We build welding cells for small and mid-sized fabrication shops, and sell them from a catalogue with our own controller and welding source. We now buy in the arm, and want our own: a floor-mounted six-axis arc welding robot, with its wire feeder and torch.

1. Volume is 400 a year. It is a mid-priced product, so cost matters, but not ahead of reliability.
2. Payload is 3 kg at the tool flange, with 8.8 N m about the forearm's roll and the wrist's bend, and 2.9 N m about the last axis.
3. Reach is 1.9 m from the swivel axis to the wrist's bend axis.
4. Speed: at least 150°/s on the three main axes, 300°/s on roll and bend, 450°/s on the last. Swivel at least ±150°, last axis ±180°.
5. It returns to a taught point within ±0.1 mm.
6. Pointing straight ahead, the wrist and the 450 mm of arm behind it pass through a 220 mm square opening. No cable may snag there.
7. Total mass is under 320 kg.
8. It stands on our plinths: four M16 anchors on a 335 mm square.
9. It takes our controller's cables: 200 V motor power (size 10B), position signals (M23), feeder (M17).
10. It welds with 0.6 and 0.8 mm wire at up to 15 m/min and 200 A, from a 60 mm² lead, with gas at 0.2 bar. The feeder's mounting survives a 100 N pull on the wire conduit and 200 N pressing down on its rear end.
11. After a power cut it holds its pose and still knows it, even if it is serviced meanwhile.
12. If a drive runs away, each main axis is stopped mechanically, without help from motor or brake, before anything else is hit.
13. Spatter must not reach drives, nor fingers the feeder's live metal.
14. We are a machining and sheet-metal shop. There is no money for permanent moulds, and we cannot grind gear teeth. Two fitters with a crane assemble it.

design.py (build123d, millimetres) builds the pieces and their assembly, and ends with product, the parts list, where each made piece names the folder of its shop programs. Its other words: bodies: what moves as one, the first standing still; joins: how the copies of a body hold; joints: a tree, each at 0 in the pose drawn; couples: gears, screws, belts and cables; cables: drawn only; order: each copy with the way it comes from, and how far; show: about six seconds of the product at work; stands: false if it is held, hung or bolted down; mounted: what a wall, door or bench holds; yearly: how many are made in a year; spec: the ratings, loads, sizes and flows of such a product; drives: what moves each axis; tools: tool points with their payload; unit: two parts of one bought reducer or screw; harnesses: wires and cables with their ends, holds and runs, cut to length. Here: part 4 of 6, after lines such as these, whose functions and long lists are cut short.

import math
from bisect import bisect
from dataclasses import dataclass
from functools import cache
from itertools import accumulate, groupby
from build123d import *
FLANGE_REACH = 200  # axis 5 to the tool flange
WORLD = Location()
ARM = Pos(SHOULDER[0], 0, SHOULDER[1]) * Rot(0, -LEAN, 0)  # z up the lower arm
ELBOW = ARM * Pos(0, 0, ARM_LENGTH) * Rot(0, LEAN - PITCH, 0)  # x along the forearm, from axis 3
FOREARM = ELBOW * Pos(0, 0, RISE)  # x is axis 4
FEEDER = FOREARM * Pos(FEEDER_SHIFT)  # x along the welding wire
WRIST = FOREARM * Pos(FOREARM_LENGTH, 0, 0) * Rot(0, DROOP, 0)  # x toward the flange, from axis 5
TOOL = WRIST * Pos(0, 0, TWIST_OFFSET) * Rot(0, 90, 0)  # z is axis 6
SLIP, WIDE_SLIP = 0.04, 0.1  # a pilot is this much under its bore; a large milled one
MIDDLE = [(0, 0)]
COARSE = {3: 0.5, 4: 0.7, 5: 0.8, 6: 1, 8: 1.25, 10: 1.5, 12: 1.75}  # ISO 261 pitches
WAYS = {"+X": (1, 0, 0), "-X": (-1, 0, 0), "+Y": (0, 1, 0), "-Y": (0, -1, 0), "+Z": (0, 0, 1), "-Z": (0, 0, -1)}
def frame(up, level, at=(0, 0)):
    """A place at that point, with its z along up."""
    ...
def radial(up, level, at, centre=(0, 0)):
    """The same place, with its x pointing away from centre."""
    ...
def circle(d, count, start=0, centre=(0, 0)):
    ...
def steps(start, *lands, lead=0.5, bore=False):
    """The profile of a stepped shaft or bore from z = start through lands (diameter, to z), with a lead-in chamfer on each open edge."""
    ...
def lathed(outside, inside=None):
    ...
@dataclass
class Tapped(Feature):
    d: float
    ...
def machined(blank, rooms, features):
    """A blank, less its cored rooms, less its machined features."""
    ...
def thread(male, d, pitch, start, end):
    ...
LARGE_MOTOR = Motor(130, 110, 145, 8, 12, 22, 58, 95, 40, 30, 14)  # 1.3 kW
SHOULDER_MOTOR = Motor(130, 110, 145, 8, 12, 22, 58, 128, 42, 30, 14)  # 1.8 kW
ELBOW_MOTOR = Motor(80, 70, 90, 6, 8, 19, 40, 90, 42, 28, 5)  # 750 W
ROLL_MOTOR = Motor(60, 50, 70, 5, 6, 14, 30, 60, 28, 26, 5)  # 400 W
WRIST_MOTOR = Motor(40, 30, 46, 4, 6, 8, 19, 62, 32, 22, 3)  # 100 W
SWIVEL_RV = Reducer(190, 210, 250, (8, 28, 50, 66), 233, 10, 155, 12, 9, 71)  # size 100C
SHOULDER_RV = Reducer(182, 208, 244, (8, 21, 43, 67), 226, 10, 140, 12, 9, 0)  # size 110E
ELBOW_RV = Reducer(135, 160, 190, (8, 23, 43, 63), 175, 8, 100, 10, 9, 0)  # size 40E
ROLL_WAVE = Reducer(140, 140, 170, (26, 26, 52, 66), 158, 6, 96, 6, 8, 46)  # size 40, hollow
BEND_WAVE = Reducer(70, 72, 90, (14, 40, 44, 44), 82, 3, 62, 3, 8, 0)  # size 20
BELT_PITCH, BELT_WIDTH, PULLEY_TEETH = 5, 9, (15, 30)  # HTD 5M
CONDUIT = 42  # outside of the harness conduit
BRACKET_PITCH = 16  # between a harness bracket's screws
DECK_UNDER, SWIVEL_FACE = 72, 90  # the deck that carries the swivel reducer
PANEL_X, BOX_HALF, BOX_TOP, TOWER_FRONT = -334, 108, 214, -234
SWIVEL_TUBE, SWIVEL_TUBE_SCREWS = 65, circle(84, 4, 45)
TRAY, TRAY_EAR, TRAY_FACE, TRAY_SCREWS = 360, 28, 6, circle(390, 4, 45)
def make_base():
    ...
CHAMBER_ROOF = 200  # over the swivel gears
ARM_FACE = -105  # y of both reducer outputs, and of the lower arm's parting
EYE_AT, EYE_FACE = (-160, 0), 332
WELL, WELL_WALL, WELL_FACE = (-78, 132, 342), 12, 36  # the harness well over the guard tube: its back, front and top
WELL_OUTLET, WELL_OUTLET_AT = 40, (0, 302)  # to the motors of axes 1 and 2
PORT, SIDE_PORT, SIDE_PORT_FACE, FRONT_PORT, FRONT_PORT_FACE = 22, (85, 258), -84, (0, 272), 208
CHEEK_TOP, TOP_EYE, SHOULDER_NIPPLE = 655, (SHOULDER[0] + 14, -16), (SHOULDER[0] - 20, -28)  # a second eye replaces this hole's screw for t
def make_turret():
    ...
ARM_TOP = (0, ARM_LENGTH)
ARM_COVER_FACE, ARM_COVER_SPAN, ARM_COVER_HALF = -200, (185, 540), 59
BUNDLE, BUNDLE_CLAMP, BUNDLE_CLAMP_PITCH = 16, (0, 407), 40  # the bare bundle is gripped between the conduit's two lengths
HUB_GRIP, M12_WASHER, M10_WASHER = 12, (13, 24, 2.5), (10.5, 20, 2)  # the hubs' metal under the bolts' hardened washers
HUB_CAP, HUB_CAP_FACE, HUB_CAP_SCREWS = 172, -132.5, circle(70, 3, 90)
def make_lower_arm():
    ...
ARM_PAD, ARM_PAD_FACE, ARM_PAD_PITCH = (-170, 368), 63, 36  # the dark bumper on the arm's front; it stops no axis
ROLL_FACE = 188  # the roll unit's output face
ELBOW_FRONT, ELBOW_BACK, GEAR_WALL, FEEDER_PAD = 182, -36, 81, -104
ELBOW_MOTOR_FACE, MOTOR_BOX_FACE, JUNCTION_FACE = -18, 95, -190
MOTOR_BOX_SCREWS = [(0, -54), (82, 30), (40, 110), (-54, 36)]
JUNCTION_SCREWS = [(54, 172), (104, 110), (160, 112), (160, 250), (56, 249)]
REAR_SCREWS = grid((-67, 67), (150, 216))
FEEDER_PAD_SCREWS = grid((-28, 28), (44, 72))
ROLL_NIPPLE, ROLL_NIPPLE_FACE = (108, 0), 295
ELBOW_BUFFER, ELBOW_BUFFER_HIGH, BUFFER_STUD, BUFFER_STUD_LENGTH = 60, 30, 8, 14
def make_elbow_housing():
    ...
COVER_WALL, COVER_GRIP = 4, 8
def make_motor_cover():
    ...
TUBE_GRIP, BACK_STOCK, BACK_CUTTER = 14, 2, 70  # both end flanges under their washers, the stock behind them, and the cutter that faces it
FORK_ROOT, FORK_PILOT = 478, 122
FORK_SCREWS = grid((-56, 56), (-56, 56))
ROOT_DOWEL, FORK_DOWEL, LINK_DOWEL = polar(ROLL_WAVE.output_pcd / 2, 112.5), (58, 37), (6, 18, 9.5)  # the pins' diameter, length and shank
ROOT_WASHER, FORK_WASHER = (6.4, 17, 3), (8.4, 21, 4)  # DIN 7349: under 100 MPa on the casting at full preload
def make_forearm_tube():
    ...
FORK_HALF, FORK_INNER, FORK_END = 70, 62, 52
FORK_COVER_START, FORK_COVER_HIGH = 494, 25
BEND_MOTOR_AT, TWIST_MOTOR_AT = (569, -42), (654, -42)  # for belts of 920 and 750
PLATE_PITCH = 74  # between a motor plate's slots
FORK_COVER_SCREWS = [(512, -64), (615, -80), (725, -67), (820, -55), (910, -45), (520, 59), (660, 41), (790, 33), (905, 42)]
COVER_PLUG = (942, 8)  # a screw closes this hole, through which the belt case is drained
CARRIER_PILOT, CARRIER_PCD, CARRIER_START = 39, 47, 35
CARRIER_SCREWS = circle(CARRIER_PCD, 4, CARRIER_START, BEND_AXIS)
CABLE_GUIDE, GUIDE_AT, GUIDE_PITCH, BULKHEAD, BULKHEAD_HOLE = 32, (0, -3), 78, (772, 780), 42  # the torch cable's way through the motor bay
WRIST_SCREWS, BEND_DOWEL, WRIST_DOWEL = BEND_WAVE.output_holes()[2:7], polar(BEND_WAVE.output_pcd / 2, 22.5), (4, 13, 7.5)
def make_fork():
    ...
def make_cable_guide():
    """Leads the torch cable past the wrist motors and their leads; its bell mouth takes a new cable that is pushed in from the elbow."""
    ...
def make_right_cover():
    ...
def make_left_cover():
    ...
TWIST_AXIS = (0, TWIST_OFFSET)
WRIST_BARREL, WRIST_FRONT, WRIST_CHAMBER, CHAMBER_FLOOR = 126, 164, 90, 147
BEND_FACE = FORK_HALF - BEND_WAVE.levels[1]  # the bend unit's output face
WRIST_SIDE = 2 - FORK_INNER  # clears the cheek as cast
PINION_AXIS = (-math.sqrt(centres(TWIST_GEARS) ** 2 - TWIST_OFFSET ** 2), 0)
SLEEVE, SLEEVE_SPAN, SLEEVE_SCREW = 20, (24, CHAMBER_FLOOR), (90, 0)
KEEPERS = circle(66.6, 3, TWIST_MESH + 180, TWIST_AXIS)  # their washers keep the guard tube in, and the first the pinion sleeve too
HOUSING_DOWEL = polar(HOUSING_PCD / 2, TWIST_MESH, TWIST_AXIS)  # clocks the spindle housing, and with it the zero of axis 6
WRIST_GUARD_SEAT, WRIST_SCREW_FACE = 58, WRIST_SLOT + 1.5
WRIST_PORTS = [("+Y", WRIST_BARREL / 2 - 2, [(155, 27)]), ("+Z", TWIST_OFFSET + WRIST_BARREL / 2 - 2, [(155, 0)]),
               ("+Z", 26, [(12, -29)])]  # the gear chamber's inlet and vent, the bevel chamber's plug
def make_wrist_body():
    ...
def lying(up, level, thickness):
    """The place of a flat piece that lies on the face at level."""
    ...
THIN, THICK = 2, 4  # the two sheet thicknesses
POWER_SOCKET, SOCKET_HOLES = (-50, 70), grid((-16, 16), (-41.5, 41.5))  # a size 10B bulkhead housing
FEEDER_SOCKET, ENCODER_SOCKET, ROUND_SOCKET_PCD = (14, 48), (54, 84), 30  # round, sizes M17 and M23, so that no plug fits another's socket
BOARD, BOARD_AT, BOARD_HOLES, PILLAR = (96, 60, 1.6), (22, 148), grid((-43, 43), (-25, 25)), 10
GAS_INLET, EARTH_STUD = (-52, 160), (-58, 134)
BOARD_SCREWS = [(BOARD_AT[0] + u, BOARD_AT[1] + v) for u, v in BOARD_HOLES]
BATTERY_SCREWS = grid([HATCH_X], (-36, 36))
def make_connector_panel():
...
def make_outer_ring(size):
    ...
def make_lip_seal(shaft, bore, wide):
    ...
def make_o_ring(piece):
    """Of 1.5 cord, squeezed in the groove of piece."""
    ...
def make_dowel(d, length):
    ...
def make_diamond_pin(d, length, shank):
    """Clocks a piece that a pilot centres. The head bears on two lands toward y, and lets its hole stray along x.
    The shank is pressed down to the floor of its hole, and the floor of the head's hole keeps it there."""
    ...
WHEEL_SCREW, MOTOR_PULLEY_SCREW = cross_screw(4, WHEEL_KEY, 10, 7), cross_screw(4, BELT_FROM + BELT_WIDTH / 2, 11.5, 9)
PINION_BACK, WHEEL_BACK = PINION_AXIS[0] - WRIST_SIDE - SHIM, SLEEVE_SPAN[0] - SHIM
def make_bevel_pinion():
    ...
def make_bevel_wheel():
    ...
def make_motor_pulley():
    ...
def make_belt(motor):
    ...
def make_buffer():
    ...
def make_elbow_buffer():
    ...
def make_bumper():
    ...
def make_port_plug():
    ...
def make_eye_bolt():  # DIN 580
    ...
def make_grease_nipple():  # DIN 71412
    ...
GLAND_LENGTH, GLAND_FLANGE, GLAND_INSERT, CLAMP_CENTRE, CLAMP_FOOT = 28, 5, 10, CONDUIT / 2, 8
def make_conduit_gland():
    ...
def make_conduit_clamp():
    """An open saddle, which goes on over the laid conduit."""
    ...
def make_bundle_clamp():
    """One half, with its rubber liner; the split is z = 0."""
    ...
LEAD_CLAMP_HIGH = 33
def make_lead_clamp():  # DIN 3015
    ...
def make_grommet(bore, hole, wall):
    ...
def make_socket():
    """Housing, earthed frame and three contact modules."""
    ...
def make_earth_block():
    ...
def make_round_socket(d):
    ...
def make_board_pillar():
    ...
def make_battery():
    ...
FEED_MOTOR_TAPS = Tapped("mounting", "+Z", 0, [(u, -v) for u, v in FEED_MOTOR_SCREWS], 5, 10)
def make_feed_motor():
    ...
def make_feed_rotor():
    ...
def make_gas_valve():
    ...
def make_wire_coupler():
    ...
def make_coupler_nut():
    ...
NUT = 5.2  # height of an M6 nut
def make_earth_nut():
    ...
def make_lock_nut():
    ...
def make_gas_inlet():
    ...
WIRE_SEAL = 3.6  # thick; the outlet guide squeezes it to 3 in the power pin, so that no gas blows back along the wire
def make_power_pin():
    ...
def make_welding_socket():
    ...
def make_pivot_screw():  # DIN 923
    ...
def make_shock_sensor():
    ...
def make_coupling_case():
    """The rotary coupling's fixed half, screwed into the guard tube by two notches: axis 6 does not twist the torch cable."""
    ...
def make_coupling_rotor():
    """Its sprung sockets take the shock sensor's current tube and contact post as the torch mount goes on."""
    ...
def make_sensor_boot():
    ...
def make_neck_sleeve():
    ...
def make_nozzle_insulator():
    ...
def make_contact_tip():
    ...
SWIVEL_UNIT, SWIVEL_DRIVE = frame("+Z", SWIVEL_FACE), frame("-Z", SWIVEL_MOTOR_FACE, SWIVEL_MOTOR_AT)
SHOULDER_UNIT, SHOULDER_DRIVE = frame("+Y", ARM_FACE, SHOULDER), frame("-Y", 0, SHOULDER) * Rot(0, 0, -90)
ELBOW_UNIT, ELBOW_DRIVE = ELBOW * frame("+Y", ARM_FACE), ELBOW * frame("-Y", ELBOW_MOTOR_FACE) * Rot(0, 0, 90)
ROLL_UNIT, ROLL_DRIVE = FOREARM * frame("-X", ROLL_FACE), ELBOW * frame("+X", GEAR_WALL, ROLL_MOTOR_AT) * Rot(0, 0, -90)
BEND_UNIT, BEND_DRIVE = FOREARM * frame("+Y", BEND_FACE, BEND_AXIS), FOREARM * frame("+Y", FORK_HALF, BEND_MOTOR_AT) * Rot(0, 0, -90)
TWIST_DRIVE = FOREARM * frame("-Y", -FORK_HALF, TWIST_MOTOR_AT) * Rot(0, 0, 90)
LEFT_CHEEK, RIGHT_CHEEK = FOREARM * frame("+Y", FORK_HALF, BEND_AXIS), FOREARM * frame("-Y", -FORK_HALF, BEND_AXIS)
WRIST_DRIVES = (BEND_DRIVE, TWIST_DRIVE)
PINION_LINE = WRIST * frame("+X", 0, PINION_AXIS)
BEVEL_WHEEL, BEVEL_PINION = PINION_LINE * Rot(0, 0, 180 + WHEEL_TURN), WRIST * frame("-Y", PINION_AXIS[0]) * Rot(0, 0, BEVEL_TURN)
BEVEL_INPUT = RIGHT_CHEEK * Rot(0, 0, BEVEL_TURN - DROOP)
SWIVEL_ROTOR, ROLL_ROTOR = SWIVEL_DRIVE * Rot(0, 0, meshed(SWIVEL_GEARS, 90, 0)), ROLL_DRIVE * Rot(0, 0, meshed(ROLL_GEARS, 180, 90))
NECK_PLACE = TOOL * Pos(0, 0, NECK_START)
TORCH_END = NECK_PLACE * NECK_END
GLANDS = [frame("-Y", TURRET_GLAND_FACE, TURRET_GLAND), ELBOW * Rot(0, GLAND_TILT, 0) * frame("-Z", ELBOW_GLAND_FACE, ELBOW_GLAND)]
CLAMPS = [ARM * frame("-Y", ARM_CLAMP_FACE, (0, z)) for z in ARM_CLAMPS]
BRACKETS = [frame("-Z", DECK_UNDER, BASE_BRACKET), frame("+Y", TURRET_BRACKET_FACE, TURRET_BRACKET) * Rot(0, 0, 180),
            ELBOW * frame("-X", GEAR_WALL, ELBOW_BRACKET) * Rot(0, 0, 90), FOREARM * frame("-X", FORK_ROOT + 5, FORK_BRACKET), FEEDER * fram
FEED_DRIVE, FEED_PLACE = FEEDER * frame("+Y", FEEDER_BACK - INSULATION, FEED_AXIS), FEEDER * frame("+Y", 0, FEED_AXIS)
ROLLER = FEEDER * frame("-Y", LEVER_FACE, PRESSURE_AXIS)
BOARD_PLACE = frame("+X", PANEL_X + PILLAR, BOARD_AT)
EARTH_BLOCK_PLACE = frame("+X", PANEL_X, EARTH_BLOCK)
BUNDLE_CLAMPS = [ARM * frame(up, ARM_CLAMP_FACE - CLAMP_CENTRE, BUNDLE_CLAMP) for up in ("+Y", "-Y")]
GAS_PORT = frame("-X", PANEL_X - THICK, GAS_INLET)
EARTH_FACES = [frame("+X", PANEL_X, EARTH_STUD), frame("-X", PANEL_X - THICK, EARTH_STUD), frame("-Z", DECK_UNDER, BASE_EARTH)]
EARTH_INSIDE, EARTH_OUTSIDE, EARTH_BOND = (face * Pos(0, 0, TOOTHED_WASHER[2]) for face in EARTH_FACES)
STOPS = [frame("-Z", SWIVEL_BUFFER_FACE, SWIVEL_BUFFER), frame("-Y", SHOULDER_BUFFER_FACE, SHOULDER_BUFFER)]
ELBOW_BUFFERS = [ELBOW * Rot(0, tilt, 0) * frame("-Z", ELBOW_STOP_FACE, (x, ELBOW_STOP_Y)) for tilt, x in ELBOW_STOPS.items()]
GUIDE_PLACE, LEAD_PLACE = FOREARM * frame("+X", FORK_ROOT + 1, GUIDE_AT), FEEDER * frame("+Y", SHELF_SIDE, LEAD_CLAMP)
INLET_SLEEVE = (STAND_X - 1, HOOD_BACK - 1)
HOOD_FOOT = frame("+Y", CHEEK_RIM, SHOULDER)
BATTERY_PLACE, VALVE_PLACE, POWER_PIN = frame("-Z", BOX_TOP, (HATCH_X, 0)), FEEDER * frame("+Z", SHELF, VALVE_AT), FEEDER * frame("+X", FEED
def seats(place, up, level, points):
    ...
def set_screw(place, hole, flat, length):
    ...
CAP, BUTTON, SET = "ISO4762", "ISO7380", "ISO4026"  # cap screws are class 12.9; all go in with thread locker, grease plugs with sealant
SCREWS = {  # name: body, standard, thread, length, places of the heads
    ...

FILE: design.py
    "Junction lid screw": ("elbow", BUTTON, 4, 10, seats(ELBOW, "-Y", JUNCTION_FACE - THIN, JUNCTION_SCREWS)),
    "Motor cover screw": ("elbow", CAP, 4, 16, seats(ELBOW, "+Y", MOTOR_BOX_FACE + COVER_GRIP, MOTOR_BOX_SCREWS)),
    "Rear cover screw": ("elbow", BUTTON, 4, 10, seats(ELBOW, "-X", ELBOW_BACK - THIN, REAR_SCREWS)),
    "Feeder bracket screw": ("elbow", CAP, 8, 20, seats(ELBOW, "-X", FEEDER_PAD - BRACKET_PLATE, FEEDER_PAD_SCREWS)),
    "Feeder screw": ("elbow", CAP, 6, 40, seats(FEEDER, "+Z", FEEDER_FOOT_TOP + BUSH_HIGH + M6_WASHER[2], FEEDER_SCREWS)),
    "Feed motor screw": ("elbow", CAP, 5, 25, seats(FEEDER, "+Y", MOTOR_BUSH_FACE + MOTOR_BUSH_HIGH + M5_WASHER[2], FEEDER_MOTOR_HOLES)),
    "Roller screw": ("elbow", CAP, 8, 20, seats(ROLLER, "+Z", 1 + ROLLER_BEARING[2], MIDDLE)),
    "Feeder cover screw": ("elbow", BUTTON, 4, 8, seats(FEEDER, "+Y", SHELF_SIDE + INSULATION, HOOD_SCREWS)),
    "Lead clamp screw": ("elbow", CAP, 6, 50, seats(LEAD_PLACE, "+Z", LEAD_CLAMP_HIGH, circle(LEAD_CLAMP_PITCH, 2, 90))),
    "Stand screw": ("elbow", CAP, 6, 16, seats(FEEDER, "+Z", SHELF + THICK, STAND_SCREWS)),
    "Valve screw": ("elbow", CAP, 4, 10, seats(FEEDER, "-Z", SHELF - SHELF_THICK, VALVE_SCREWS)),
    "Shelf bracket screw": ("elbow", CAP, 4, 6, seats(BRACKETS[4], "+Z", THIN, circle(BRACKET_PITCH, 2))),
    "Feed roll screw": ("feed rotor", CAP, 3, 16, seats(FEED_PLACE, "+Z", 4.5, FEED_ROLL_SCREWS)),
    "Roll hub screw": ("feed rotor", *set_screw(FEED_PLACE, ROLL_HUB.holes[0], FEED_SHAFT / 2 - 0.01, 5)),
    "Roll gear screw": ("roll input", CAP, 3, 16, seats(ROLL_UNIT, "+Z", ROLL_INPUT_TOP + 10, ROLL_GEAR_SCREWS)),
    "Roll pinion screw": ("roll rotor", CAP, 5, 12, seats(ROLL_DRIVE, "+Z", 33, MIDDLE)),
    "Roll tube screw": ("forearm", CAP, 4, 12, seats(ROLL_UNIT, "-Z", -4, ROLL_TUBE_SCREWS)),
    "Forearm screw": ("forearm", CAP, 6, 30, seats(ROLL_UNIT, "-Z", -TUBE_GRIP - ROOT_WASHER[2], ROLL_WAVE.output_holes())),
    "Fork screw": ("forearm", CAP, 8, 35, seats(FOREARM, "-X", FORK_ROOT - TUBE_GRIP - FORK_WASHER[2], FORK_SCREWS)),
    "Fork bracket screw": ("forearm", CAP, 4, 8, seats(BRACKETS[3], "+Z", THIN, circle(BRACKET_PITCH, 2))),
    "Cable guide screw": ("forearm", BUTTON, 4, 10, seats(GUIDE_PLACE, "-Z", 0, circle(GUIDE_PITCH, 2))),
    "Bend case screw": ("forearm", CAP, 3, 10, seats(LEFT_CHEEK, "+Z", UNIT_FLANGE, BEND_WAVE.case_holes())),
    "Carrier screw": ("forearm", CAP, 3, 10, seats(FOREARM, "-Y", -FORK_HALF - UNIT_FLANGE, CARRIER_SCREWS)),
    "Bend motor screw": ("forearm", BUTTON, 4, 10, seats(BEND_DRIVE, "+Z", THICK, WRIST_MOTOR.holes())),
    "Twist motor screw": ("forearm", BUTTON, 4, 10, seats(TWIST_DRIVE, "+Z", THICK, WRIST_MOTOR.holes())),
    "Bend plate screw": ("forearm", CAP, 4, 12, seats(BEND_DRIVE, "+Z", THICK, circle(PLATE_PITCH, 2, 90))),
    "Twist plate screw": ("forearm", CAP, 4, 12, seats(TWIST_DRIVE, "+Z", THICK, circle(PLATE_PITCH, 2, 90))),
    "Left cover screw": ("forearm", CAP, 4, 16, seats(FOREARM, "+Y", FORK_HALF + COVER_GRIP, FORK_COVER_SCREWS)),
    "Right cover screw": ("forearm", CAP, 4, 16, seats(FOREARM, "-Y", -FORK_HALF - COVER_GRIP, FORK_COVER_SCREWS)),
    "Left drain screw": ("forearm", BUTTON, 4, 6, seats(FOREARM, "+Y", FORK_HALF + FORK_COVER_HIGH, [COVER_PLUG])),
    "Right drain screw": ("forearm", BUTTON, 4, 6, seats(FOREARM, "-Y", -FORK_HALF - FORK_COVER_HIGH, [COVER_PLUG])),
    "Bend pulley screw": ("bend input", *set_screw(LEFT_CHEEK, PULLEY.holes[0], KEY_TOP, 12)),
    "Twist pulley screw": ("bevel input", *set_screw(BEVEL_INPUT, PULLEY.holes[0], KEY_TOP, 12)),

    "Bend shaft screw": ("bend rotor", *set_screw(BEND_DRIVE, MOTOR_PULLEY_SCREW, KEY_TOP, 4)),
    "Twist shaft screw": ("twist rotor", *set_screw(TWIST_DRIVE, MOTOR_PULLEY_SCREW, KEY_TOP, 4)),
    "Bevel wheel screw": ("pinion shaft", *set_screw(BEVEL_WHEEL, WHEEL_SCREW, KEY_TOP, 4)),
    "Wrist screw": ("wrist", CAP, 3, 20, seats(WRIST, "-Y", WRIST_SCREW_FACE - M3_WASHER[2], WRIST_SCREWS)),
    "Sleeve screw": ("wrist", SET, 5, 6, seats(WRIST, "-Y", PINION_AXIS[0] - (SLEEVE - SLIP) / 2 - 6, [SLEEVE_SCREW])),
    "Keeper screw": ("wrist", BUTTON, 4, 8, seats(WRIST, "+X", CHAMBER_FLOOR + 1, KEEPERS)),
    "Wrist grease plug": ("wrist", SET, 6, 6, seats(WRIST, *WRIST_PORTS[0])),
    "Wrist vent plug": ("wrist", SET, 6, 6, [place for port in WRIST_PORTS[1:] for place in seats(WRIST, *port)]),
    "Spindle housing screw": ("wrist", CAP, 4, 25, seats(TOOL, "+Z", HOUSING_SCREW_FACE + M4_WASHER[2], HOUSING_SCREWS)),
    "Twist gear screw": ("flange", CAP, 3, 12, seats(TOOL, "-Z", TWIST_GEAR_SPAN[0], TWIST_GEAR_SCREWS)),
    "Tool screw": ("flange", CAP, 4, 16, seats(TOOL, "+Z", 208, TOOL_SCREWS)),
    "Sensor screw": ("flange", CAP, 4, 20, seats(TOOL, "-Z", MOUNT_FLOOR, SENSOR_SCREWS)),
}


def screws(name):
    _, kind, d, length, places = SCREWS[name]
    return [place * make_screw(kind, d, length) for place in places]


if __name__ == "__main__":
    assembly = Compound(children=[
        WORLD * make_base(),  # Base-1
        lying("-X", PANEL_X, THICK) * make_connector_panel(),  # Connector panel-1
        frame("-X", PANEL_X - THICK, POWER_SOCKET) * make_socket(),  # Socket-1
        frame("-X", PANEL_X - THICK, FEEDER_SOCKET) * make_round_socket(17),  # Feeder socket-1
        frame("-X", PANEL_X - THICK, ENCODER_SOCKET) * make_round_socket(23),  # Encoder socket-1
        *[place * make_board_pillar() for place in seats(WORLD, "+X", PANEL_X, BOARD_SCREWS)],  # Board pillar
        GAS_PORT * make_gas_inlet(),  # Gas inlet-1
        frame("+X", PANEL_X, GAS_INLET) * make_coupler_nut(),  # Coupler nut-1
        EARTH_INSIDE * Pos(0, 0, 15) * lathed(steps(-35, (6, 0))),  # Earth stud-1
        *[place * ring(*TOOTHED_WASHER) for place in EARTH_FACES],  # Earth washer
        *[place * make_earth_nut() for place in (EARTH_INSIDE, EARTH_OUTSIDE)],  # Earth nut
        *[place * make_lock_nut() for place in (EARTH_INSIDE * Pos(0, 0, NUT + 1), EARTH_OUTSIDE * Pos(0, 0, NUT))],  # Lock nut
        BOARD_PLACE * make_encoder_board(),  # Encoder board-1
        lying("+Z", BOX_TOP, THIN) * make_battery_hatch(),  # Battery hatch-1
        BATTERY_PLACE * make_battery(),  # Battery-1
        EARTH_BLOCK_PLACE * make_earth_block(),  # Earth block-1
        lying("-Z", TRAY_FACE, THIN) * make_harness_tray(),  # Harness tray-1
        *[place * make_harness_bracket() for place in BRACKETS],  # Harness bracket
        frame("+Z", DECK_UNDER) * make_swivel_guard_tube(),  # Swivel guard tube-1
        SWIVEL_UNIT * make_reducer_output(SWIVEL_RV, 100, [CARRIER_WAYS]),  # Swivel carrier-1
        SWIVEL_UNIT * machined(make_reducer_case(SWIVEL_RV, 84), [], [CASE_WAYS]),  # Swivel case-1
        SWIVEL_UNIT * make_reducer_input(SWIVEL_RV, 100, (84, 69), (110, SWIVEL_INPUT_TOP), (SWIVEL_GEAR_PILOT - SLIP, 88), holes=[SWIVEL_INPUT_TAPS]),  # Swivel input-1
        SWIVEL_UNIT * Pos(0, 0, SWIVEL_INPUT_TOP) * make_swivel_gear(),  # Swivel gear-1
        WORLD * make_turret(),  # Turret-1
        lying("+Y", WELL_FACE, THIN) * make_well_cover(),  # Well cover-1
        frame("-Y", MOTOR_HOOD_END) * make_motor_hood(),  # Motor hood-1
        frame("+Z", MOTOR_HOOD_ROOF) * make_hood_roof(),  # Hood roof-1
        HOOD_FOOT * make_hood_foot(),  # Hood foot-1
        frame("-X", WELL[1], WELL_OUTLET_AT) * make_grommet(30, WELL_OUTLET, WELL_WALL),  # Well grommet-1
        frame("-Z", CHAMBER_ROOF + 8) * make_lip_seal(SWIVEL_TUBE, 80, 8),  # Swivel seal-1
        SWIVEL_DRIVE * make_stator(LARGE_MOTOR),  # Large stator-1
        SWIVEL_ROTOR * make_rotor(LARGE_MOTOR),  # Large rotor-1
        SWIVEL_DRIVE * make_brake(LARGE_MOTOR),  # Large brake-1
        SWIVEL_DRIVE * make_encoder(LARGE_MOTOR),  # Large encoder-1
        SHOULDER_DRIVE * make_stator(SHOULDER_MOTOR),  # Shoulder stator-1
        SHOULDER_DRIVE * make_rotor(SHOULDER_MOTOR),  # Shoulder rotor-1
        SHOULDER_DRIVE * make_brake(SHOULDER_MOTOR),  # Shoulder brake-1
        SHOULDER_DRIVE * make_encoder(SHOULDER_MOTOR),  # Shoulder encoder-1
        SWIVEL_ROTOR * make_swivel_pinion(),  # Swivel pinion-1
        SWIVEL_DRIVE * Pos(0, 0, 60) * ring(9, 28, 3),  # Swivel pinion washer-1
        *[place * make_stop_pin() for place in STOPS],  # Stop pin
        *[place * make_buffer() for place in STOPS],  # Buffer
        frame("-Y", SIDE_PORT_FACE, SIDE_PORT) * make_port_plug(),  # Port plug-1
        frame("+X", FRONT_PORT_FACE, FRONT_PORT) * make_port_plug(),  # Port plug-2
        frame("+Z", EYE_FACE, EYE_AT) * make_eye_bolt(),  # Eye bolt-1
        frame("+Z", CHEEK_TOP, SHOULDER_NIPPLE) * make_grease_nipple(),  # Grease nipple-1
        ELBOW * frame("+Z", ROLL_NIPPLE_FACE, ROLL_NIPPLE) * make_grease_nipple(),  # Grease nipple-2
        *[place * make_conduit_gland() for place in GLANDS],  # Conduit gland
        *[place * ring(BUNDLE, CONDUIT, GLAND_INSERT) for place in GLANDS],  # Gland insert
        SHOULDER_UNIT * make_reducer_case(SHOULDER_RV, SHOULDER_INPUT + 1),  # Shoulder case-1
        SHOULDER_DRIVE * make_input_gear(SHOULDER_MOTOR, SHOULDER_INPUT),  # Shoulder input-1
        ARM * frame("+Y", ARM_FACE) * make_reducer_output(SHOULDER_RV, SHOULDER_INPUT + 1),  # Shoulder carrier-1
        ARM * make_lower_arm(),  # Lower arm-1
        *[place * ring(*M12_WASHER) for place in seats(ARM, "-Y", ARM_FACE - HUB_GRIP, SHOULDER_RV.output_holes())],  # Shoulder hub washer
        *[place * ring(*M10_WASHER) for place in seats(ARM, "-Y", ARM_FACE - HUB_GRIP, ELBOW_RV.output_holes(ARM_TOP))],  # Elbow hub washer
        *[place * make_conduit_clamp() for place in CLAMPS],  # Conduit clamp
        *[place * make_bundle_clamp() for place in BUNDLE_CLAMPS],  # Bundle clamp
        ARM * lying("-Y", ARM_COVER_FACE, THIN) * make_arm_cover(),  # Arm cover-1
        ARM * lying("-Y", HUB_CAP_FACE, THIN) * make_hub_cap(),  # Hub cap-1
        ARM * frame("+X", ARM_PAD_FACE, ARM_PAD) * make_bumper(),  # Bumper-1
        ARM * frame("+Y", ARM_FACE, ARM_TOP) * make_reducer_output(ELBOW_RV, ELBOW_INPUT + 1),  # Elbow carrier-1
        ELBOW_UNIT * make_reducer_case(ELBOW_RV, ELBOW_INPUT + 1),  # Elbow case-1
        ELBOW_DRIVE * make_input_gear(ELBOW_MOTOR, ELBOW_INPUT),  # Elbow input-1
        ELBOW * make_elbow_housing(),  # Elbow housing-1
        *[place * make_elbow_buffer() for place in ELBOW_BUFFERS],  # Elbow buffer
        ELBOW_DRIVE * make_stator(ELBOW_MOTOR),  # Elbow stator-1
        ELBOW_DRIVE * make_rotor(ELBOW_MOTOR),  # Elbow rotor-1
        ELBOW_DRIVE * make_brake(ELBOW_MOTOR),  # Elbow brake-1
        ELBOW_DRIVE * make_encoder(ELBOW_MOTOR),  # Elbow encoder-1
        ELBOW * frame("+Y", MOTOR_BOX_FACE) * make_motor_cover(),  # Motor cover-1
        ELBOW * lying("-Y", JUNCTION_FACE, THIN) * make_junction_lid(),  # Junction lid-1
        ELBOW * lying("-X", ELBOW_BACK, THIN) * make_rear_cover(),  # Rear cover-1
        *[place * make_grommet(20, GROMMET, THIN) for place in seats(ELBOW, "-X", ELBOW_BACK, GROMMETS)],  # Grommet
        ROLL_DRIVE * make_stator(ROLL_MOTOR),  # Roll stator-1
        ROLL_ROTOR * make_rotor(ROLL_MOTOR),  # Roll rotor-1
        ROLL_DRIVE * make_brake(ROLL_MOTOR),  # Roll brake-1
        ROLL_DRIVE * make_encoder(ROLL_MOTOR),  # Roll encoder-1
        ROLL_ROTOR * make_roll_pinion(),  # Roll pinion-1
        ROLL_DRIVE * Pos(0, 0, 31) * ring(5.5, 18, 2),  # Roll pinion washer-1
        ROLL_UNIT * Pos(0, 0, ROLL_INPUT_TOP) * make_roll_gear(),  # Roll gear-1
        ROLL_UNIT * make_reducer_input(ROLL_WAVE, 80, (64, ROLL_INPUT_TOP), (ROLL_GEAR_PILOT - SLIP, 84), holes=[ROLL_INPUT_TAPS]),  # Roll wave generator-1
        ROLL_UNIT * make_reducer_case(ROLL_WAVE, 64),  # Roll case-1
        ROLL_UNIT * make_reducer_output(ROLL_WAVE, 80, [ROLL_TUBE_TAPS, ROLL_PIN_HOLE]),  # Roll flexspline-1
        FOREARM * frame("+X", GEAR_WALL) * make_lip_seal(ROLL_TUBE, 55, 7),  # Roll seal-1
        ROLL_UNIT * make_roll_guard_tube(),  # Roll guard tube-1
        FOREARM * make_forearm_tube(),  # Forearm tube-1
        *[place * ring(*ROOT_WASHER) for place in seats(ROLL_UNIT, "-Z", -TUBE_GRIP, ROLL_WAVE.output_holes())],  # Forearm washer
        *[place * ring(*FORK_WASHER) for place in seats(FOREARM, "-X", FORK_ROOT - TUBE_GRIP, FORK_SCREWS)],  # Fork washer
        *[FOREARM * radial("-X", x + LINK_DOWEL[2], at) * make_diamond_pin(*LINK_DOWEL) for x, at in ((ROLL_FACE, ROOT_DOWEL), (FORK_ROOT, FORK_DOWEL))],  # Link dowel
        FOREARM * make_fork(),  # Fork-1
        GUIDE_PLACE * make_cable_guide(),  # Cable guide-1
        FOREARM * frame("+X", BULKHEAD[0], GUIDE_AT) * make_grommet(CABLE_GUIDE, BULKHEAD_HOLE, BULKHEAD[1] - BULKHEAD[0]),  # Bulkhead grommet-1
        FOREARM * frame("-Y", -FORK_HALF) * make_right_cover(),  # Right cover-1
        FOREARM * frame("+Y", FORK_HALF) * make_left_cover(),  # Left cover-1
        *[place * make_stator(WRIST_MOTOR) for place in WRIST_DRIVES],  # Wrist stator
        *[place * make_rotor(WRIST_MOTOR) for place in WRIST_DRIVES],  # Wrist rotor
        *[place * make_brake(WRIST_MOTOR) for place in WRIST_DRIVES],  # Wrist brake
        *[place * make_encoder(WRIST_MOTOR) for place in WRIST_DRIVES],  # Wrist encoder
        *[place * Rot(0, 0, 90) * make_motor_plate() for place in WRIST_DRIVES],  # Motor plate
        *[place * make_motor_pulley() for place in WRIST_DRIVES],  # Motor pulley
        *[place * make_driven_pulley() for place in (LEFT_CHEEK, BEVEL_INPUT)],  # Driven pulley
        FOREARM * lying("+Y", FORK_HALF + BELT_FROM, BELT_WIDTH) * make_belt(BEND_MOTOR_AT),  # Bend belt-1
        FOREARM * lying("-Y", -FORK_HALF - BELT_FROM, BELT_WIDTH) * make_belt(TWIST_MOTOR_AT),  # Twist belt-1
        BEND_UNIT * make_reducer_case(BEND_WAVE, 12),  # Bend case-1
        BEND_UNIT * make_bend_wave_generator(),  # Bend wave generator-1
        WRIST * frame("+Y", BEND_FACE) * make_reducer_output(BEND_WAVE, 46, [BEND_PIN_HOLE]),  # Bend flexspline-1
        RIGHT_CHEEK * Rot(0, 0, CARRIER_START) * make_bevel_carrier(),  # Bevel carrier-1
        BEVEL_INPUT * make_bevel_shaft(),  # Bevel shaft-1
        *[RIGHT_CHEEK * Pos(0, 0, z) * make_inner_ring(SMALL_BEARING) for z in CARRIER_BEARINGS],  # Small inner ring
        *[RIGHT_CHEEK * Pos(0, 0, z) * make_outer_ring(SMALL_BEARING) for z in CARRIER_BEARINGS],  # Small outer ring
        RIGHT_CHEEK * frame("-Z", 0) * make_lip_seal(*BEVEL_SEAL),  # Bevel seal-1
        BEVEL_PINION * make_bevel_pinion(),  # Bevel pinion-1
        BEVEL_PINION * frame("+X", -6, (0, PINION_PIN)) * make_dowel(2, 12),  # Pinion pin-1
        *[place * shaft_key(z) for place, z in ((BEVEL_INPUT, PULLEY_KEY), (BEVEL_WHEEL, WHEEL_KEY))],  # Shaft key
        BEVEL_PINION * Pos(0, 0, PINION_BACK) * ring(6.1, 10, SHIM),  # Pinion shim-1
        WRIST * make_wrist_body(),  # Wrist body-1
        WRIST * radial("+Y", BEND_FACE - WRIST_DOWEL[2], BEND_DOWEL) * make_diamond_pin(*WRIST_DOWEL),  # Wrist dowel-1
        *[place * ring(*M3_WASHER) for place in seats(WRIST, "-Y", WRIST_SCREW_FACE, WRIST_SCREWS)],  # Wrist washer
        WRIST * frame("+Y", WRIST_SIDE) * make_inner_ring(SUPPORT_BEARING),  # Support inner ring-1
        WRIST * frame("+Y", WRIST_SIDE) * make_outer_ring(SUPPORT_BEARING),  # Support outer ring-1
        BEVEL_WHEEL * make_bevel_wheel(),  # Bevel wheel-1
        *[place * ring(8.1, 10, SHIM) for place in (BEVEL_WHEEL * Pos(0, 0, WHEEL_BACK), BEVEL_INPUT * Pos(0, 0, CARRIER_END))],  # Wheel shim
        PINION_LINE * make_pinion_sleeve(),  # Pinion sleeve-1
        *[place * ring(4.3, 12, 1) for place in seats(WRIST, "+X", CHAMBER_FLOOR, KEEPERS)],  # Keeper washer
        WRIST * radial("+X", WRIST_FRONT - WRIST_DOWEL[2], HOUSING_DOWEL, TWIST_AXIS) * make_diamond_pin(*WRIST_DOWEL),  # Wrist dowel-2
        *[PINION_LINE * Pos(0, 0, z) * make_inner_ring(SMALL_BEARING) for z in (SLEEVE_SPAN[0], SLEEVE_SPAN[1] - 5)],  # Small inner ring
        *[PINION_LINE * Pos(0, 0, z) * make_outer_ring(SMALL_BEARING) for z in (SLEEVE_SPAN[0], SLEEVE_SPAN[1] - 5)],  # Small outer ring
        BEVEL_WHEEL * make_pinion_shaft(),  # Pinion shaft-1
        TOOL * make_wrist_guard_tube(),  # Wrist guard tube-1
        TOOL * Pos(0, 0, WRIST_GUARD.groove[2]) * make_o_ring(WRIST_GUARD),  # Guard O-ring-1
        TOOL * make_twist_gear(),  # Twist gear-1
        TOOL * make_spindle_housing(),  # Spindle housing-1
        *[place * ring(*M4_WASHER) for place in seats(TOOL, "+Z", HOUSING_SCREW_FACE, HOUSING_SCREWS)],  # Housing washer
        TOOL * make_spindle_spacer(),  # Spindle spacer-1
        *[TOOL * Pos(0, 0, z) * make_inner_ring(SPINDLE_BEARING) for z in (162, 175)],  # Spindle inner ring
        *[TOOL * Pos(0, 0, z) * make_outer_ring(SPINDLE_BEARING) for z in (162, 175)],  # Spindle outer ring
        TOOL * frame("-Z", HOUSING_FRONT) * make_lip_seal(60, 72, 7),  # Spindle seal-1
        TOOL * make_spindle(),  # Spindle-1
        TOOL * frame("+Z", FLANGE_REACH - 6, TOOL_DOWEL[0]) * make_dowel(4, 10),  # Tool dowel-1
        TOOL * make_torch_mount(),  # Torch mount-1
        TOOL * make_shock_sensor(),  # Shock sensor-1
        TOOL * make_coupling_case(),  # Coupling case-1
        TOOL * make_coupling_rotor(),  # Coupling rotor-1
        TOOL * make_sensor_boot(),  # Sensor boot-1
        TOOL * frame("+Z", SENSOR_SPAN[0] - 6, SENSOR_DOWEL[0]) * make_dowel(4, 10),  # Tool dowel-2
        TOOL * radial("-Z", SENSOR_SPAN[1] + NECK_PIN[2], NECK_DOWEL[0]) * make_diamond_pin(*NECK_PIN),  # Neck dowel-1
        TOOL * make_torch_body(),  # Torch body-1
        TOOL * Pos(0, 0, TORCH_BODY.groove[2]) * make_o_ring(TORCH_BODY),  # Neck O-ring-1
        TOOL * make_neck_nut(),  # Neck nut-1
        TOOL * make_nut_cover(),  # Nut cover-1
        NECK_PLACE * make_swan_neck(),  # Swan neck-1
        NECK_PLACE * make_neck_sleeve(),  # Neck sleeve-1
        TORCH_END * make_tip_holder(),  # Tip holder-1
        TORCH_END * Pos(0, 0, 42) * make_contact_tip(),  # Contact tip-1
        TORCH_END * make_nozzle_insulator(),  # Nozzle insulator-1
        TORCH_END * make_nozzle(),  # Nozzle-1
        FEEDER * frame("-Z", SHELF) * make_feeder_bracket(),  # Feeder bracket-1
        ELBOW * lying("-X", FEEDER_PAD, BRACKET_PLATE) * make_bracket_plate(),  # Bracket plate-1
        *[place * make_lock_nut() for place in seats(FEEDER, "-Z", SHELF - SHELF_THICK, FEEDER_SCREWS + STAND_SCREWS)],  # Lock nut
        FEEDER * frame("+Z", SHELF) * make_insulating_plate(),  # Insulating plate-1
        *[place * make_insulating_bush() for place in seats(FEEDER, "+Z", FEEDER_FOOT_TOP, FEEDER_SCREWS)],  # Insulating bush
        *[place * ring(*M6_WASHER) for place in seats(FEEDER, "+Z", FEEDER_FOOT_TOP + BUSH_HIGH, FEEDER_SCREWS)],  # Feeder washer
        FEEDER * make_feeder_body(),  # Feeder body-1
        FEEDER * frame("+Y", FEEDER_BACK - INSULATION) * make_motor_insulator(),  # Motor insulator-1
        *[place * make_motor_bush() for place in seats(FEEDER, "+Y", MOTOR_BUSH_FACE, FEEDER_MOTOR_HOLES)],  # Motor bush
        *[place * ring(*M5_WASHER) for place in seats(FEEDER, "+Y", MOTOR_BUSH_FACE + MOTOR_BUSH_HIGH, FEEDER_MOTOR_HOLES)],  # Motor washer
        FEED_DRIVE * make_feed_motor(),  # Feed motor-1
        FEED_DRIVE * make_feed_rotor(),  # Feed rotor-1
        FEED_PLACE * make_roll_hub(),  # Roll hub-1
        FEED_PLACE * make_feed_roll(),  # Feed roll-1
        FEEDER * lying("+Y", LEVER_FACE, LEVER_THICK) * make_pressure_lever(),  # Pressure lever-1
        FEEDER * frame("+Y", LEVER_FACE, LEVER_PIVOT) * make_pivot_screw(),  # Pivot screw-1
        ROLLER * ring(8.1, 12, 1),  # Roller shim-1
        ROLLER * Pos(0, 0, 1) * make_inner_ring(ROLLER_BEARING),  # Roller inner ring-1
        ROLLER * Pos(0, 0, 1) * make_outer_ring(ROLLER_BEARING),  # Roller outer ring-1
        FEEDER * frame("+Z", 79, TENSION_AT) * lathed(steps(-80, (8, 0), lead=0.6)),  # Tension rod-1
        FEEDER * frame("+Z", LEVER_TOP, TENSION_AT) * make_tension_spring(),  # Tension spring-1
        FEEDER * frame("+Z", LEVER_TOP + SPRING_LENGTH, TENSION_AT) * make_spring_cup(),  # Spring cup-1
        FEEDER * frame("+Z", LEVER_TOP + SPRING_LENGTH + CUP_FLOOR, TENSION_AT) * make_tension_knob(),  # Tension knob-1
        FEEDER * frame("+X", INLET_GUIDE[0]) * make_inlet_guide(),  # Inlet guide-1
        FEEDER * frame("+X", OUTLET_GUIDE[0]) * make_outlet_guide(),  # Outlet guide-1
        FEEDER * frame("+X", INLET_SLEEVE[0]) * ring(GUIDE - 0.5, 15, INLET_SLEEVE[1] - INLET_SLEEVE[0]),  # Inlet sleeve-1
        FEEDER * frame("+X", OUTLET_GUIDE[1] - 0.3) * ring(0.5, GUIDE + 0.1, WIRE_SEAL),  # Wire seal-1
        POWER_PIN * make_power_pin(),  # Power pin-1
        FEEDER * frame("+Y", TERMINAL_FACE, TERMINAL) * make_welding_socket(),  # Welding socket-1
        FEEDER * frame("-Y", SHELF_SIDE + INSULATION) * make_feeder_cover(),  # Feeder cover-1
        LEAD_PLACE * make_lead_clamp(),  # Lead clamp-1
        *[place * make_lock_nut() for place in seats(LEAD_PLACE, "-Z", -SHELF_THICK, circle(LEAD_CLAMP_PITCH, 2, 90))],  # Lock nut
        FEEDER * frame("+Z", SHELF, (STAND_X, 0)) * make_inlet_stand(),  # Inlet stand-1

        FEEDER * frame("-X", STAND_X - STAND_LEG) * make_wire_coupler(),  # Wire coupler-1
        FEEDER * frame("+X", STAND_X - STAND_LEG + THICK) * make_coupler_nut(),  # Coupler nut-2
        VALVE_PLACE * make_gas_valve(),  # Gas valve-1
        *screws("Swivel output bolt"),  # Swivel output bolt
        *screws("Swivel tube screw"),  # Swivel tube screw
        *screws("Base bracket screw"),  # Base bracket screw
        *screws("Panel screw"),  # Panel screw
        *screws("Socket screw"),  # Socket screw
        *screws("Round socket screw"),  # Round socket screw
        *screws("Earth screw"),  # Earth screw
        *screws("Earth block screw"),  # Earth block screw
        *screws("Tray screw"),  # Tray screw
        *screws("Board screw"),  # Board screw
        *screws("Hatch screw"),  # Hatch screw
        *screws("Battery screw"),  # Battery screw
        *screws("Swivel drain plug"),  # Swivel drain plug
        *screws("Swivel gear screw"),  # Swivel gear screw
        *screws("Swivel pinion screw"),  # Swivel pinion screw
        *screws("Swivel case bolt"),  # Swivel case bolt
        *screws("Swivel motor screw"),  # Swivel motor screw
        *screws("Turret bracket screw"),  # Turret bracket screw
        *screws("Well cover screw"),  # Well cover screw
        *screws("Motor hood screw"),  # Motor hood screw
        *screws("Shoulder case bolt"),  # Shoulder case bolt
        *screws("Shoulder motor screw"),  # Shoulder motor screw
        *screws("Turret gland screw"),  # Turret gland screw
        *screws("Lifting hole screw"),  # Lifting hole screw
        *screws("Swivel grease plug"),  # Swivel grease plug
        *screws("Shoulder vent plug"),  # Shoulder vent plug
        *screws("Shoulder draw bolt"),  # Shoulder draw bolt
        *screws("Elbow draw bolt"),  # Elbow draw bolt
        *screws("Shoulder hub bolt"),  # Shoulder hub bolt
        *screws("Elbow hub bolt"),  # Elbow hub bolt
        *screws("Clamp screw"),  # Clamp screw
        *screws("Bundle clamp screw"),  # Bundle clamp screw
        *screws("Arm cover screw"),  # Arm cover screw
        *screws("Hub cap screw"),  # Hub cap screw
        *screws("Bumper screw"),  # Bumper screw
        *screws("Elbow case bolt"),  # Elbow case bolt
        *screws("Elbow motor screw"),  # Elbow motor screw
        *screws("Roll case screw"),  # Roll case screw
        *screws("Roll motor screw"),  # Roll motor screw
        *screws("Elbow bracket screw"),  # Elbow bracket screw
        *screws("Elbow gland screw"),  # Elbow gland screw
        *screws("Elbow grease plug"),  # Elbow grease plug
        *screws("Elbow vent plug"),  # Elbow vent plug
        *screws("Roll vent plug"),  # Roll vent plug
        *screws("Junction lid screw"),  # Junction lid screw
        *screws("Motor cover screw"),  # Motor cover screw
        *screws("Rear cover screw"),  # Rear cover screw
        *screws("Feeder bracket screw"),  # Feeder bracket screw
        *screws("Feeder screw"),  # Feeder screw
        *screws("Feed motor screw"),  # Feed motor screw
        *screws("Roller screw"),  # Roller screw
        *screws("Feeder cover screw"),  # Feeder cover screw
        *screws("Lead clamp screw"),  # Lead clamp screw
        *screws("Stand screw"),  # Stand screw
        *screws("Valve screw"),  # Valve screw
        *screws("Shelf bracket screw"),  # Shelf bracket screw
        *screws("Feed roll screw"),  # Feed roll screw
        *screws("Roll hub screw"),  # Roll hub screw
        *screws("Roll gear screw"),  # Roll gear screw
        *screws("Roll pinion screw"),  # Roll pinion screw
        *screws("Roll tube screw"),  # Roll tube screw
        *screws("Forearm screw"),  # Forearm screw
        *screws("Fork screw"),  # Fork screw
        *screws("Fork bracket screw"),  # Fork bracket screw
        *screws("Cable guide screw"),  # Cable guide screw
        *screws("Bend case screw"),  # Bend case screw
        *screws("Carrier screw"),  # Carrier screw
        *screws("Bend motor screw"),  # Bend motor screw
        *screws("Twist motor screw"),  # Twist motor screw
        *screws("Bend plate screw"),  # Bend plate screw
        *screws("Twist plate screw"),  # Twist plate screw
        *screws("Left cover screw"),  # Left cover screw
        *screws("Right cover screw"),  # Right cover screw
        *screws("Left drain screw"),  # Left drain screw
        *screws("Right drain screw"),  # Right drain screw
        *screws("Bend pulley screw"),  # Bend pulley screw
        *screws("Twist pulley screw"),  # Twist pulley screw
        *screws("Bend shaft screw"),  # Bend shaft screw
        *screws("Twist shaft screw"),  # Twist shaft screw
        *screws("Bevel wheel screw"),  # Bevel wheel screw
        *screws("Wrist screw"),  # Wrist screw
        *screws("Sleeve screw"),  # Sleeve screw
        *screws("Keeper screw"),  # Keeper screw
        *screws("Wrist grease plug"),  # Wrist grease plug
        *screws("Wrist vent plug"),  # Wrist vent plug
        *screws("Spindle housing screw"),  # Spindle housing screw
        *screws("Twist gear screw"),  # Twist gear screw
        *screws("Tool screw"),  # Tool screw
        *screws("Sensor screw"),  # Sensor screw
    ])


# ---------------------------------------------------------------- the product
def where(place, *point):
    return [round(v, 4) for v in (place * Pos(*point or (0, 0, 0))).position]


def toward(place, up="+Z", length=1):
    return [round(length * v, 6) for v in (place * Pos(WAYS.get(up, up))).position - place.position]


def numbered(name, count):
    return [f"{name}-{k + 1}" for k in range(count)]


def copies(*names):
    """All copies of a set of screws; the first copy of any other piece that is named without a number."""
    return [copy for name in names for copy in (numbered(name, len(SCREWS[name][-1])) if name in SCREWS else
                                                [name if name[-1].isdigit() or name[0] == "@" else name + "-1"])]


WHITE, PALE_GREY, GREY, BLACK = "#e9ece8 paint", "#8d948f paint", "#59615b paint", "black paint"
CASTING, BAR, SHEET, PLATE, GEAR_STEEL, BRASS = "aluminium A356", "aluminium 6061-T6", "steel DC01", "mild steel S235", "case-hardening steel 16MnCr5", "brass C360"
TEMPERED = "alloy steel 42CrMo4"  # as sold, about 30 HRC
MADE = {  # the foundry heat-treats the aluminium links (T6); that step is not listed
    "Base": ("cast iron", GREY), "Turret": ("ductile iron", WHITE), "Lower arm": (CASTING, WHITE), "Elbow housing": (CASTING, WHITE),
    "Motor cover": (CASTING, WHITE), "Forearm tube": (CASTING, WHITE), "Fork": (CASTING, WHITE), "Right cover": (CASTING, WHITE),
    "Left cover": (CASTING, WHITE), "Wrist body": (CASTING, WHITE), "Feeder body": (CASTING, BLACK),
    "Connector panel": (SHEET, "zinc steel"), "Battery hatch": (SHEET, BLACK), "Arm cover": (SHEET, WHITE), "Hub cap": (SHEET, WHITE), "Junction lid": (SHEET, WHITE),
    "Rear cover": (SHEET, WHITE), "Motor plate": (SHEET, "zinc steel"), "Harness bracket": (SHEET, "zinc steel"), "Inlet stand": (PLATE, "zinc steel"),
    "Feeder bracket": (PLATE, PALE_GREY), "Bracket plate": (PLATE, PALE_GREY), "Pressure lever": (PLATE, "blackened steel"), "Encoder board": ("FR4", "green"),
    "Swivel gear": (TEMPERED, "steel"), "Swivel pinion": (GEAR_STEEL, "steel"), "Roll gear": (TEMPERED, "steel"), "Roll pinion": (GEAR_STEEL, "steel"),
    "Twist gear": (TEMPERED, "steel"), "Pinion shaft": (GEAR_STEEL, "steel"), "Feed roll": (GEAR_STEEL, "blackened steel"),
    "Swivel guard tube": (BAR, "aluminium"), "Roll guard tube": ("steel C45", "blackened steel"), "Driven pulley": (BAR, "aluminium"),
    "Bevel carrier": ("steel C45", "steel"), "Bevel shaft": ("steel C45", "steel"), "Pinion sleeve": ("steel C45", "steel"),
    "Spindle": ("steel C45", "blackened steel"), "Spindle housing": (BAR, WHITE), "Torch mount": ("phenolic laminate", "black plastic"),
    "Torch body": (BRASS, "brass"), "Nut cover": ("PTFE", "white plastic"), "Neck nut": (BRASS, "nickel"), "Swan neck": ("copper", "copper"),
    "Tip holder": (BRASS, "brass"), "Roll hub": ("PA6-GF30", "black plastic"), "Nozzle": ("copper", "nickel"),
    "Insulating plate": ("acetal (POM)", "white plastic"), "Insulating bush": ("phenolic laminate", "black plastic"), "Tension knob": ("acetal (POM)", "black plastic"),
    "Wrist guard tube": (BAR, "aluminium"), "Tension spring": ("spring steel", "steel"), "Inlet guide": (BRASS, "brass"), "Outlet guide": (BRASS, "brass"),
    "Stop pin": (TEMPERED, "blackened steel"), "Spindle spacer": ("steel C45", "steel"), "Cable guide": ("PA12", "black plastic"),
    "Motor insulator": ("acetal (POM)", "black plastic"), "Motor bush": ("phenolic laminate", "black plastic"), "Feeder cover": ("ABS V0", "black plastic"),
    "Motor hood": (SHEET, WHITE), "Hood roof": (SHEET, WHITE), "Hood foot": (PLATE, WHITE),
    "Well cover": (SHEET, WHITE), "Harness tray": (SHEET, "zinc steel"), "Spring cup": ("PTFE", "white plastic"),
}
pieces = {name: {"folder": name.lower().replace(" ", "_"), "material": material, "finish": finish} for name, (material, finish) in MADE.items()}
for name, piece in (("Neck nut", NECK_NUT), ("Tip holder", TIP_HOLDER), ("Nozzle", NOZZLE), ("Wrist guard tube", WRIST_GUARD)):
    pieces[name]["threads"] = piece.thread_list()
pieces["Swan neck"]["threads"] = [thread(*cut[:3], NECK_END.position, (NECK_END * Pos(0, 0, cut[4])).position) for cut in (NECK_TAP, NECK_THREAD)]
pieces |= {name: {"bought": f"{kind} M{d}x{length}", "finish": "blackened steel" if d > 8 else "zinc steel"} for name, (_, kind, d, length, _) in SCREWS.items()}
pieces |= {name: {"bought": size} for name, size in {
    "Small inner ring": "BEARING 688", "Small outer ring": "BEARING 688",  # the sealed kind, 688-2RS, greased for life; with the wide clearance MC5, as both rings sit tight
    "Pinion pin": "ISO2338 2x12", "Roller inner ring": "BEARING 628", "Roller outer ring": "BEARING 628",
    "Tool dowel": "ISO2338 4x10", "Tension rod": "ROD M8x80", "Coupler nut": "ISO4035 M12",
    "Wrist washer": "ISO7089 M3", "Housing washer": "ISO7089 M4", "Motor washer": "ISO7089 M5", "Feeder washer": "ISO7089 M6",
    "Guard O-ring": "ORING 37x1.5", "Neck O-ring": "ORING 11x1.5",
    "Shoulder hub washer": "ISO7089 M12", "Elbow hub washer": "ISO7089 M10", "Earth stud": "ROD M6x35", "Earth nut": "ISO4032 M6", "Lock nut": "ISO7040 M6"}.items()}


def buy(name, parts, finish="steel", material="steel"):
    """parts: piece -> its grams, then its threads."""
    for piece, (grams, *threads) in parts.items():
        pieces[piece] = {"bought": name, "finish": finish, "material": material, "grams": grams, "threads": threads}


SERVO = "AC servo motor 200 V {} with shaft seal, 24 V spring brake and 17-bit absolute encoder"
buy(SERVO.format("1300 W 8.3 N m, to 3800 rpm,"), {"Large stator": [4900], "Large rotor": [2100, *shaft_end(LARGE_MOTOR).threads()], "Large brake": [1700], "Large encoder": [250]}, BLACK)
buy(SERVO.format("1800 W 11.5 N m, to 3200 rpm,"),
    {"Shoulder stator": [6300], "Shoulder rotor": [2700, *shaft_end(SHOULDER_MOTOR).threads()], "Shoulder brake": [1750], "Shoulder encoder": [250]}, BLACK)
buy(SERVO.format("750 W 2.4 N m, to 6000 rpm,"), {"Elbow stator": [1800], "Elbow rotor": [750, *shaft_end(ELBOW_MOTOR).threads()], "Elbow brake": [650], "Elbow encoder": [120]}, BLACK)
buy(SERVO.format("400 W 1.27 N m, to 6000 rpm,"), {"Roll stator": [820], "Roll rotor": [380, *shaft_end(ROLL_MOTOR).threads()], "Roll brake": [450], "Roll encoder": [80]}, BLACK)
buy(SERVO.format("100 W 0.32 N m, to 6000 rpm,"),
    {"Wrist stator": [320, *Tapped("flange", "+Z", 0, WRIST_MOTOR.holes(), 4, WRIST_MOTOR.flange).threads()], "Wrist rotor": [130], "Wrist brake": [210], "Wrist encoder": [40]}, BLACK)
buy("hollow cycloidal reducer RV-100C 36.75:1 with main bearings and seals",
    {"Swivel case": [7600], "Swivel carrier": [10100, *SWIVEL_RV.tapped().threads()], "Swivel input": [1800, *SWIVEL_INPUT_TAPS.threads()]})
buy("cycloidal reducer RV-110E 111:1 with main bearings, seal and input gear",
    {"Shoulder case": [6900], "Shoulder carrier": [9900, *SHOULDER_RV.tapped().threads()], "Shoulder input": [390]})
buy("cycloidal reducer RV-40E 153:1 with main bearings, seal and input gear", {"Elbow case": [3800], "Elbow carrier": [5100, *ELBOW_RV.tapped().threads()], "Elbow input": [245]})
buy("hollow strain wave reducer size 40 50:1 with crossed-roller bearing and unsealed input", {
    "Roll case": [3100], "Roll flexspline": [3500, *ROLL_WAVE.tapped().threads(), *ROLL_TUBE_TAPS.threads()], "Roll wave generator": [1100, *ROLL_INPUT_TAPS.threads()]})
buy("strain wave reducer size 20 50:1 with crossed-roller bearing and input shaft",
    {"Bend case": [520], "Bend flexspline": [560, *BEND_WAVE.tapped().threads()], "Bend wave generator": [300]})
buy("straight bevel gear m1 15 teeth, hardened and lapped as a pair", {"Bevel pinion": [9]})
buy("straight bevel gear m1 30 teeth with keyway, hardened and lapped as a pair", {"Bevel wheel": [32, *WHEEL_SCREW.threads()]})
buy("flanged pulley HTD 15-5M-09 with keyway", {"Motor pulley": [12, *MOTOR_PULLEY_SCREW.threads()]}, "aluminium", "aluminium")
buy("toothed belt HTD 920-5M-09", {"Bend belt": [32]}, "black rubber", "rubber")
buy("toothed belt HTD 750-5M-09", {"Twist belt": [26]}, "black rubber", "rubber")
buy("ball bearing 6807-2RS 35x47x7", {"Support inner ring": [11], "Support outer ring": [18]})
buy("angular contact ball bearing 71811 55x72x9, paired back to back", {"Spindle inner ring": [32], "Spindle outer ring": [51]})
for name, size, grams in (("Swivel seal", "65x80x8", 18), ("Roll seal", "45x55x7", 8), ("Spindle seal", "60x72x7", 11), ("Bevel seal", "8x14x4", 1)):
    buy(f"radial shaft lip seal {size} NBR", {name: [grams]}, "black rubber", "rubber NBR")
for name, (d, length, _), grams in (("Link dowel", LINK_DOWEL, 3.2), ("Wrist dowel", WRIST_DOWEL, 1), ("Neck dowel", NECK_PIN, 0.5)):
    buy(f"diamond locating pin {d}x{length} with press-fit shank, hardened and ground", {name: [grams]})
buy("washer DIN 440 M8", {"Swivel pinion washer": [13]})
buy("washer DIN 440 M5", {"Roll pinion washer": [4]})
buy("parallel key DIN 6885 A 3x3x10", {"Shaft key": [0.7]})
buy("heavy washer DIN 7349 M6, hardened", {"Forearm washer": [4.6]})
buy("heavy washer DIN 7349 M8, hardened", {"Fork washer": [9]})
buy("washer DIN 9021 M4", {"Keeper washer": [0.8]})
buy("serrated lock washer DIN 6798 M6", {"Earth washer": [0.4]}, "zinc steel")
buy("shim ring 6x10x0.5", {"Pinion shim": [0.2]})
buy("shim ring 8x10x0.5", {"Wheel shim": [0.1]})
buy("shim ring 8x12x1", {"Roller shim": [0.5]})
buy("urethane sleeve 24x30x20, 90 Shore A", {"Buffer": [6]}, "black plastic", "TPU")
buy("polyurethane stop buffer 60x30, 95 Shore A, on a steel plate with M8 stud",
    {"Elbow buffer": [150, thread(True, BUFFER_STUD, COARSE[BUFFER_STUD], 0, -BUFFER_STUD_LENGTH)]}, "#d5d9d4 plastic", "TPU")
buy("cable grommet 32x42x8", {"Bulkhead grommet": [11]}, "black rubber", "rubber CR")
buy("insulating rubber hose 7.5x15", {"Inlet sleeve": [18]}, "black rubber", "rubber CR")
buy("silicone wire seal 8x3.6 for wire of 0.6 and 0.8", {"Wire seal": [0.2]}, "black rubber", "silicone")
buy("silicone glass-fibre insulating sleeve 16, 260 C", {"Neck sleeve": [9]}, "black rubber", "silicone")
buy("bumper 60x20x12, urethane on a steel back", {"Bumper": [45]}, "black plastic")
buy("ribbed blanking plug 22", {"Port plug": [8]}, "black rubber", "rubber NBR")
buy("cable grommet 20x28x2", {"Grommet": [4]}, "black rubber", "rubber NBR")
buy("eye bolt DIN 580 M12", {"Eye bolt": [170, thread(True, 12, 1.75, 0, -20)]}, "zinc steel")
buy("grease nipple DIN 71412 M6", {"Grease nipple": [3, thread(True, 6, 1, 0, -5)]}, "zinc steel")
buy("flanged conduit gland for 42 mm conduit", {"Conduit gland": [40]}, "#d5d9d4 plastic", "PA6")
buy("slit strain-relief insert 16x42x10", {"Gland insert": [14]}, "black rubber", "rubber NBR")
buy("half of a cable clamp DIN 3015 group 4 with rubber liner 16", {"Bundle clamp": [22]}, "black plastic", "PA6")
buy("cable grommet 30x40x12", {"Well grommet": [12]}, "black rubber", "rubber CR")
buy("saddle clamp for 42 mm conduit", {"Conduit clamp": [22]}, "black plastic", "PA6")
buy("heavy-duty bulkhead socket size 10B: frame with first-mating earth, one crimp module 6 x 16 A 500 V, two 12 x 10 A 250 V", {"Socket": [190]}, "aluminium", "aluminium")
buy("earth terminal block, 9 push-in ways 0.14 to 4 mm2, with metal foot", {"Earth block": [35]}, "green plastic", "PA6")
buy("flange socket M17, 6 poles, 10 A", {"Feeder socket": [30]}, "nickel", "zinc")
buy("screened flange socket M23, 17 poles", {"Encoder socket": [45]}, "nickel", "zinc")
buy("insulated welding cable socket 35-70 mm2, 400 A, with M10 stud", {"Welding socket": [130, thread(True, 10, 1.5, 0, -18)]}, "black plastic", "brass")
buy("pipe clamp DIN 3015, 15 mm, with cover plate", {"Lead clamp": [40]}, "black plastic", "PA6")
buy("bulkhead gas fitting M12 for 6 mm hose", {"Gas inlet": [30, thread(True, 12, 1.75, 0, -18)]}, "brass", "brass")
buy("hexagon spacer M3x10 male-female", {"Board pillar": [2, thread(True, 3, 0.5, 0, -THICK), thread(False, 3, 0.5, PILLAR, 3)]}, "brass", "brass")
buy("lithium primary battery pack 3.6 V 4 Ah with fuse and lead", {"Battery": [55, *Tapped("ears", "-Z", 0, [(0, y) for x, y in BATTERY_SCREWS], 4, 10).threads()]}, "black plastic", "ABS")
buy("printed-armature wire feed gear motor 24 V 80 W 3 N m with Superseal socket", {"Feed motor": [1700, *FEED_MOTOR_TAPS.threads()], "Feed rotor": [300]}, BLACK)
buy("solenoid gas valve 24 V 6 W with Superseal socket", {"Gas valve": [260, *Tapped("foot", "-Z", 0, circle(24, 2), 4, 9).threads()]}, BLACK, "brass")
buy("insulated wire conduit coupler M12", {"Wire coupler": [80, thread(True, 12, 1.75, 0, -16)]}, "nickel", "brass")
buy("torch cable power pin M12 with gas nipple", {"Power pin": [60, thread(True, 12, 1.75, 0, -12)]}, "brass", "brass")
buy("shoulder screw DIN 923 M6x16", {"Pivot screw": [8, thread(True, 6, 1, 0, -9)]})
buy("insulated rotary torch coupling 250 A with gas and wire passage and two-track signal slip ring",
    {"Coupling case": [45, thread(True, COUPLING_THREAD, 1.5, GUARD_END, GUARD_END - 10)], "Coupling rotor": [80]}, "black plastic", "brass")
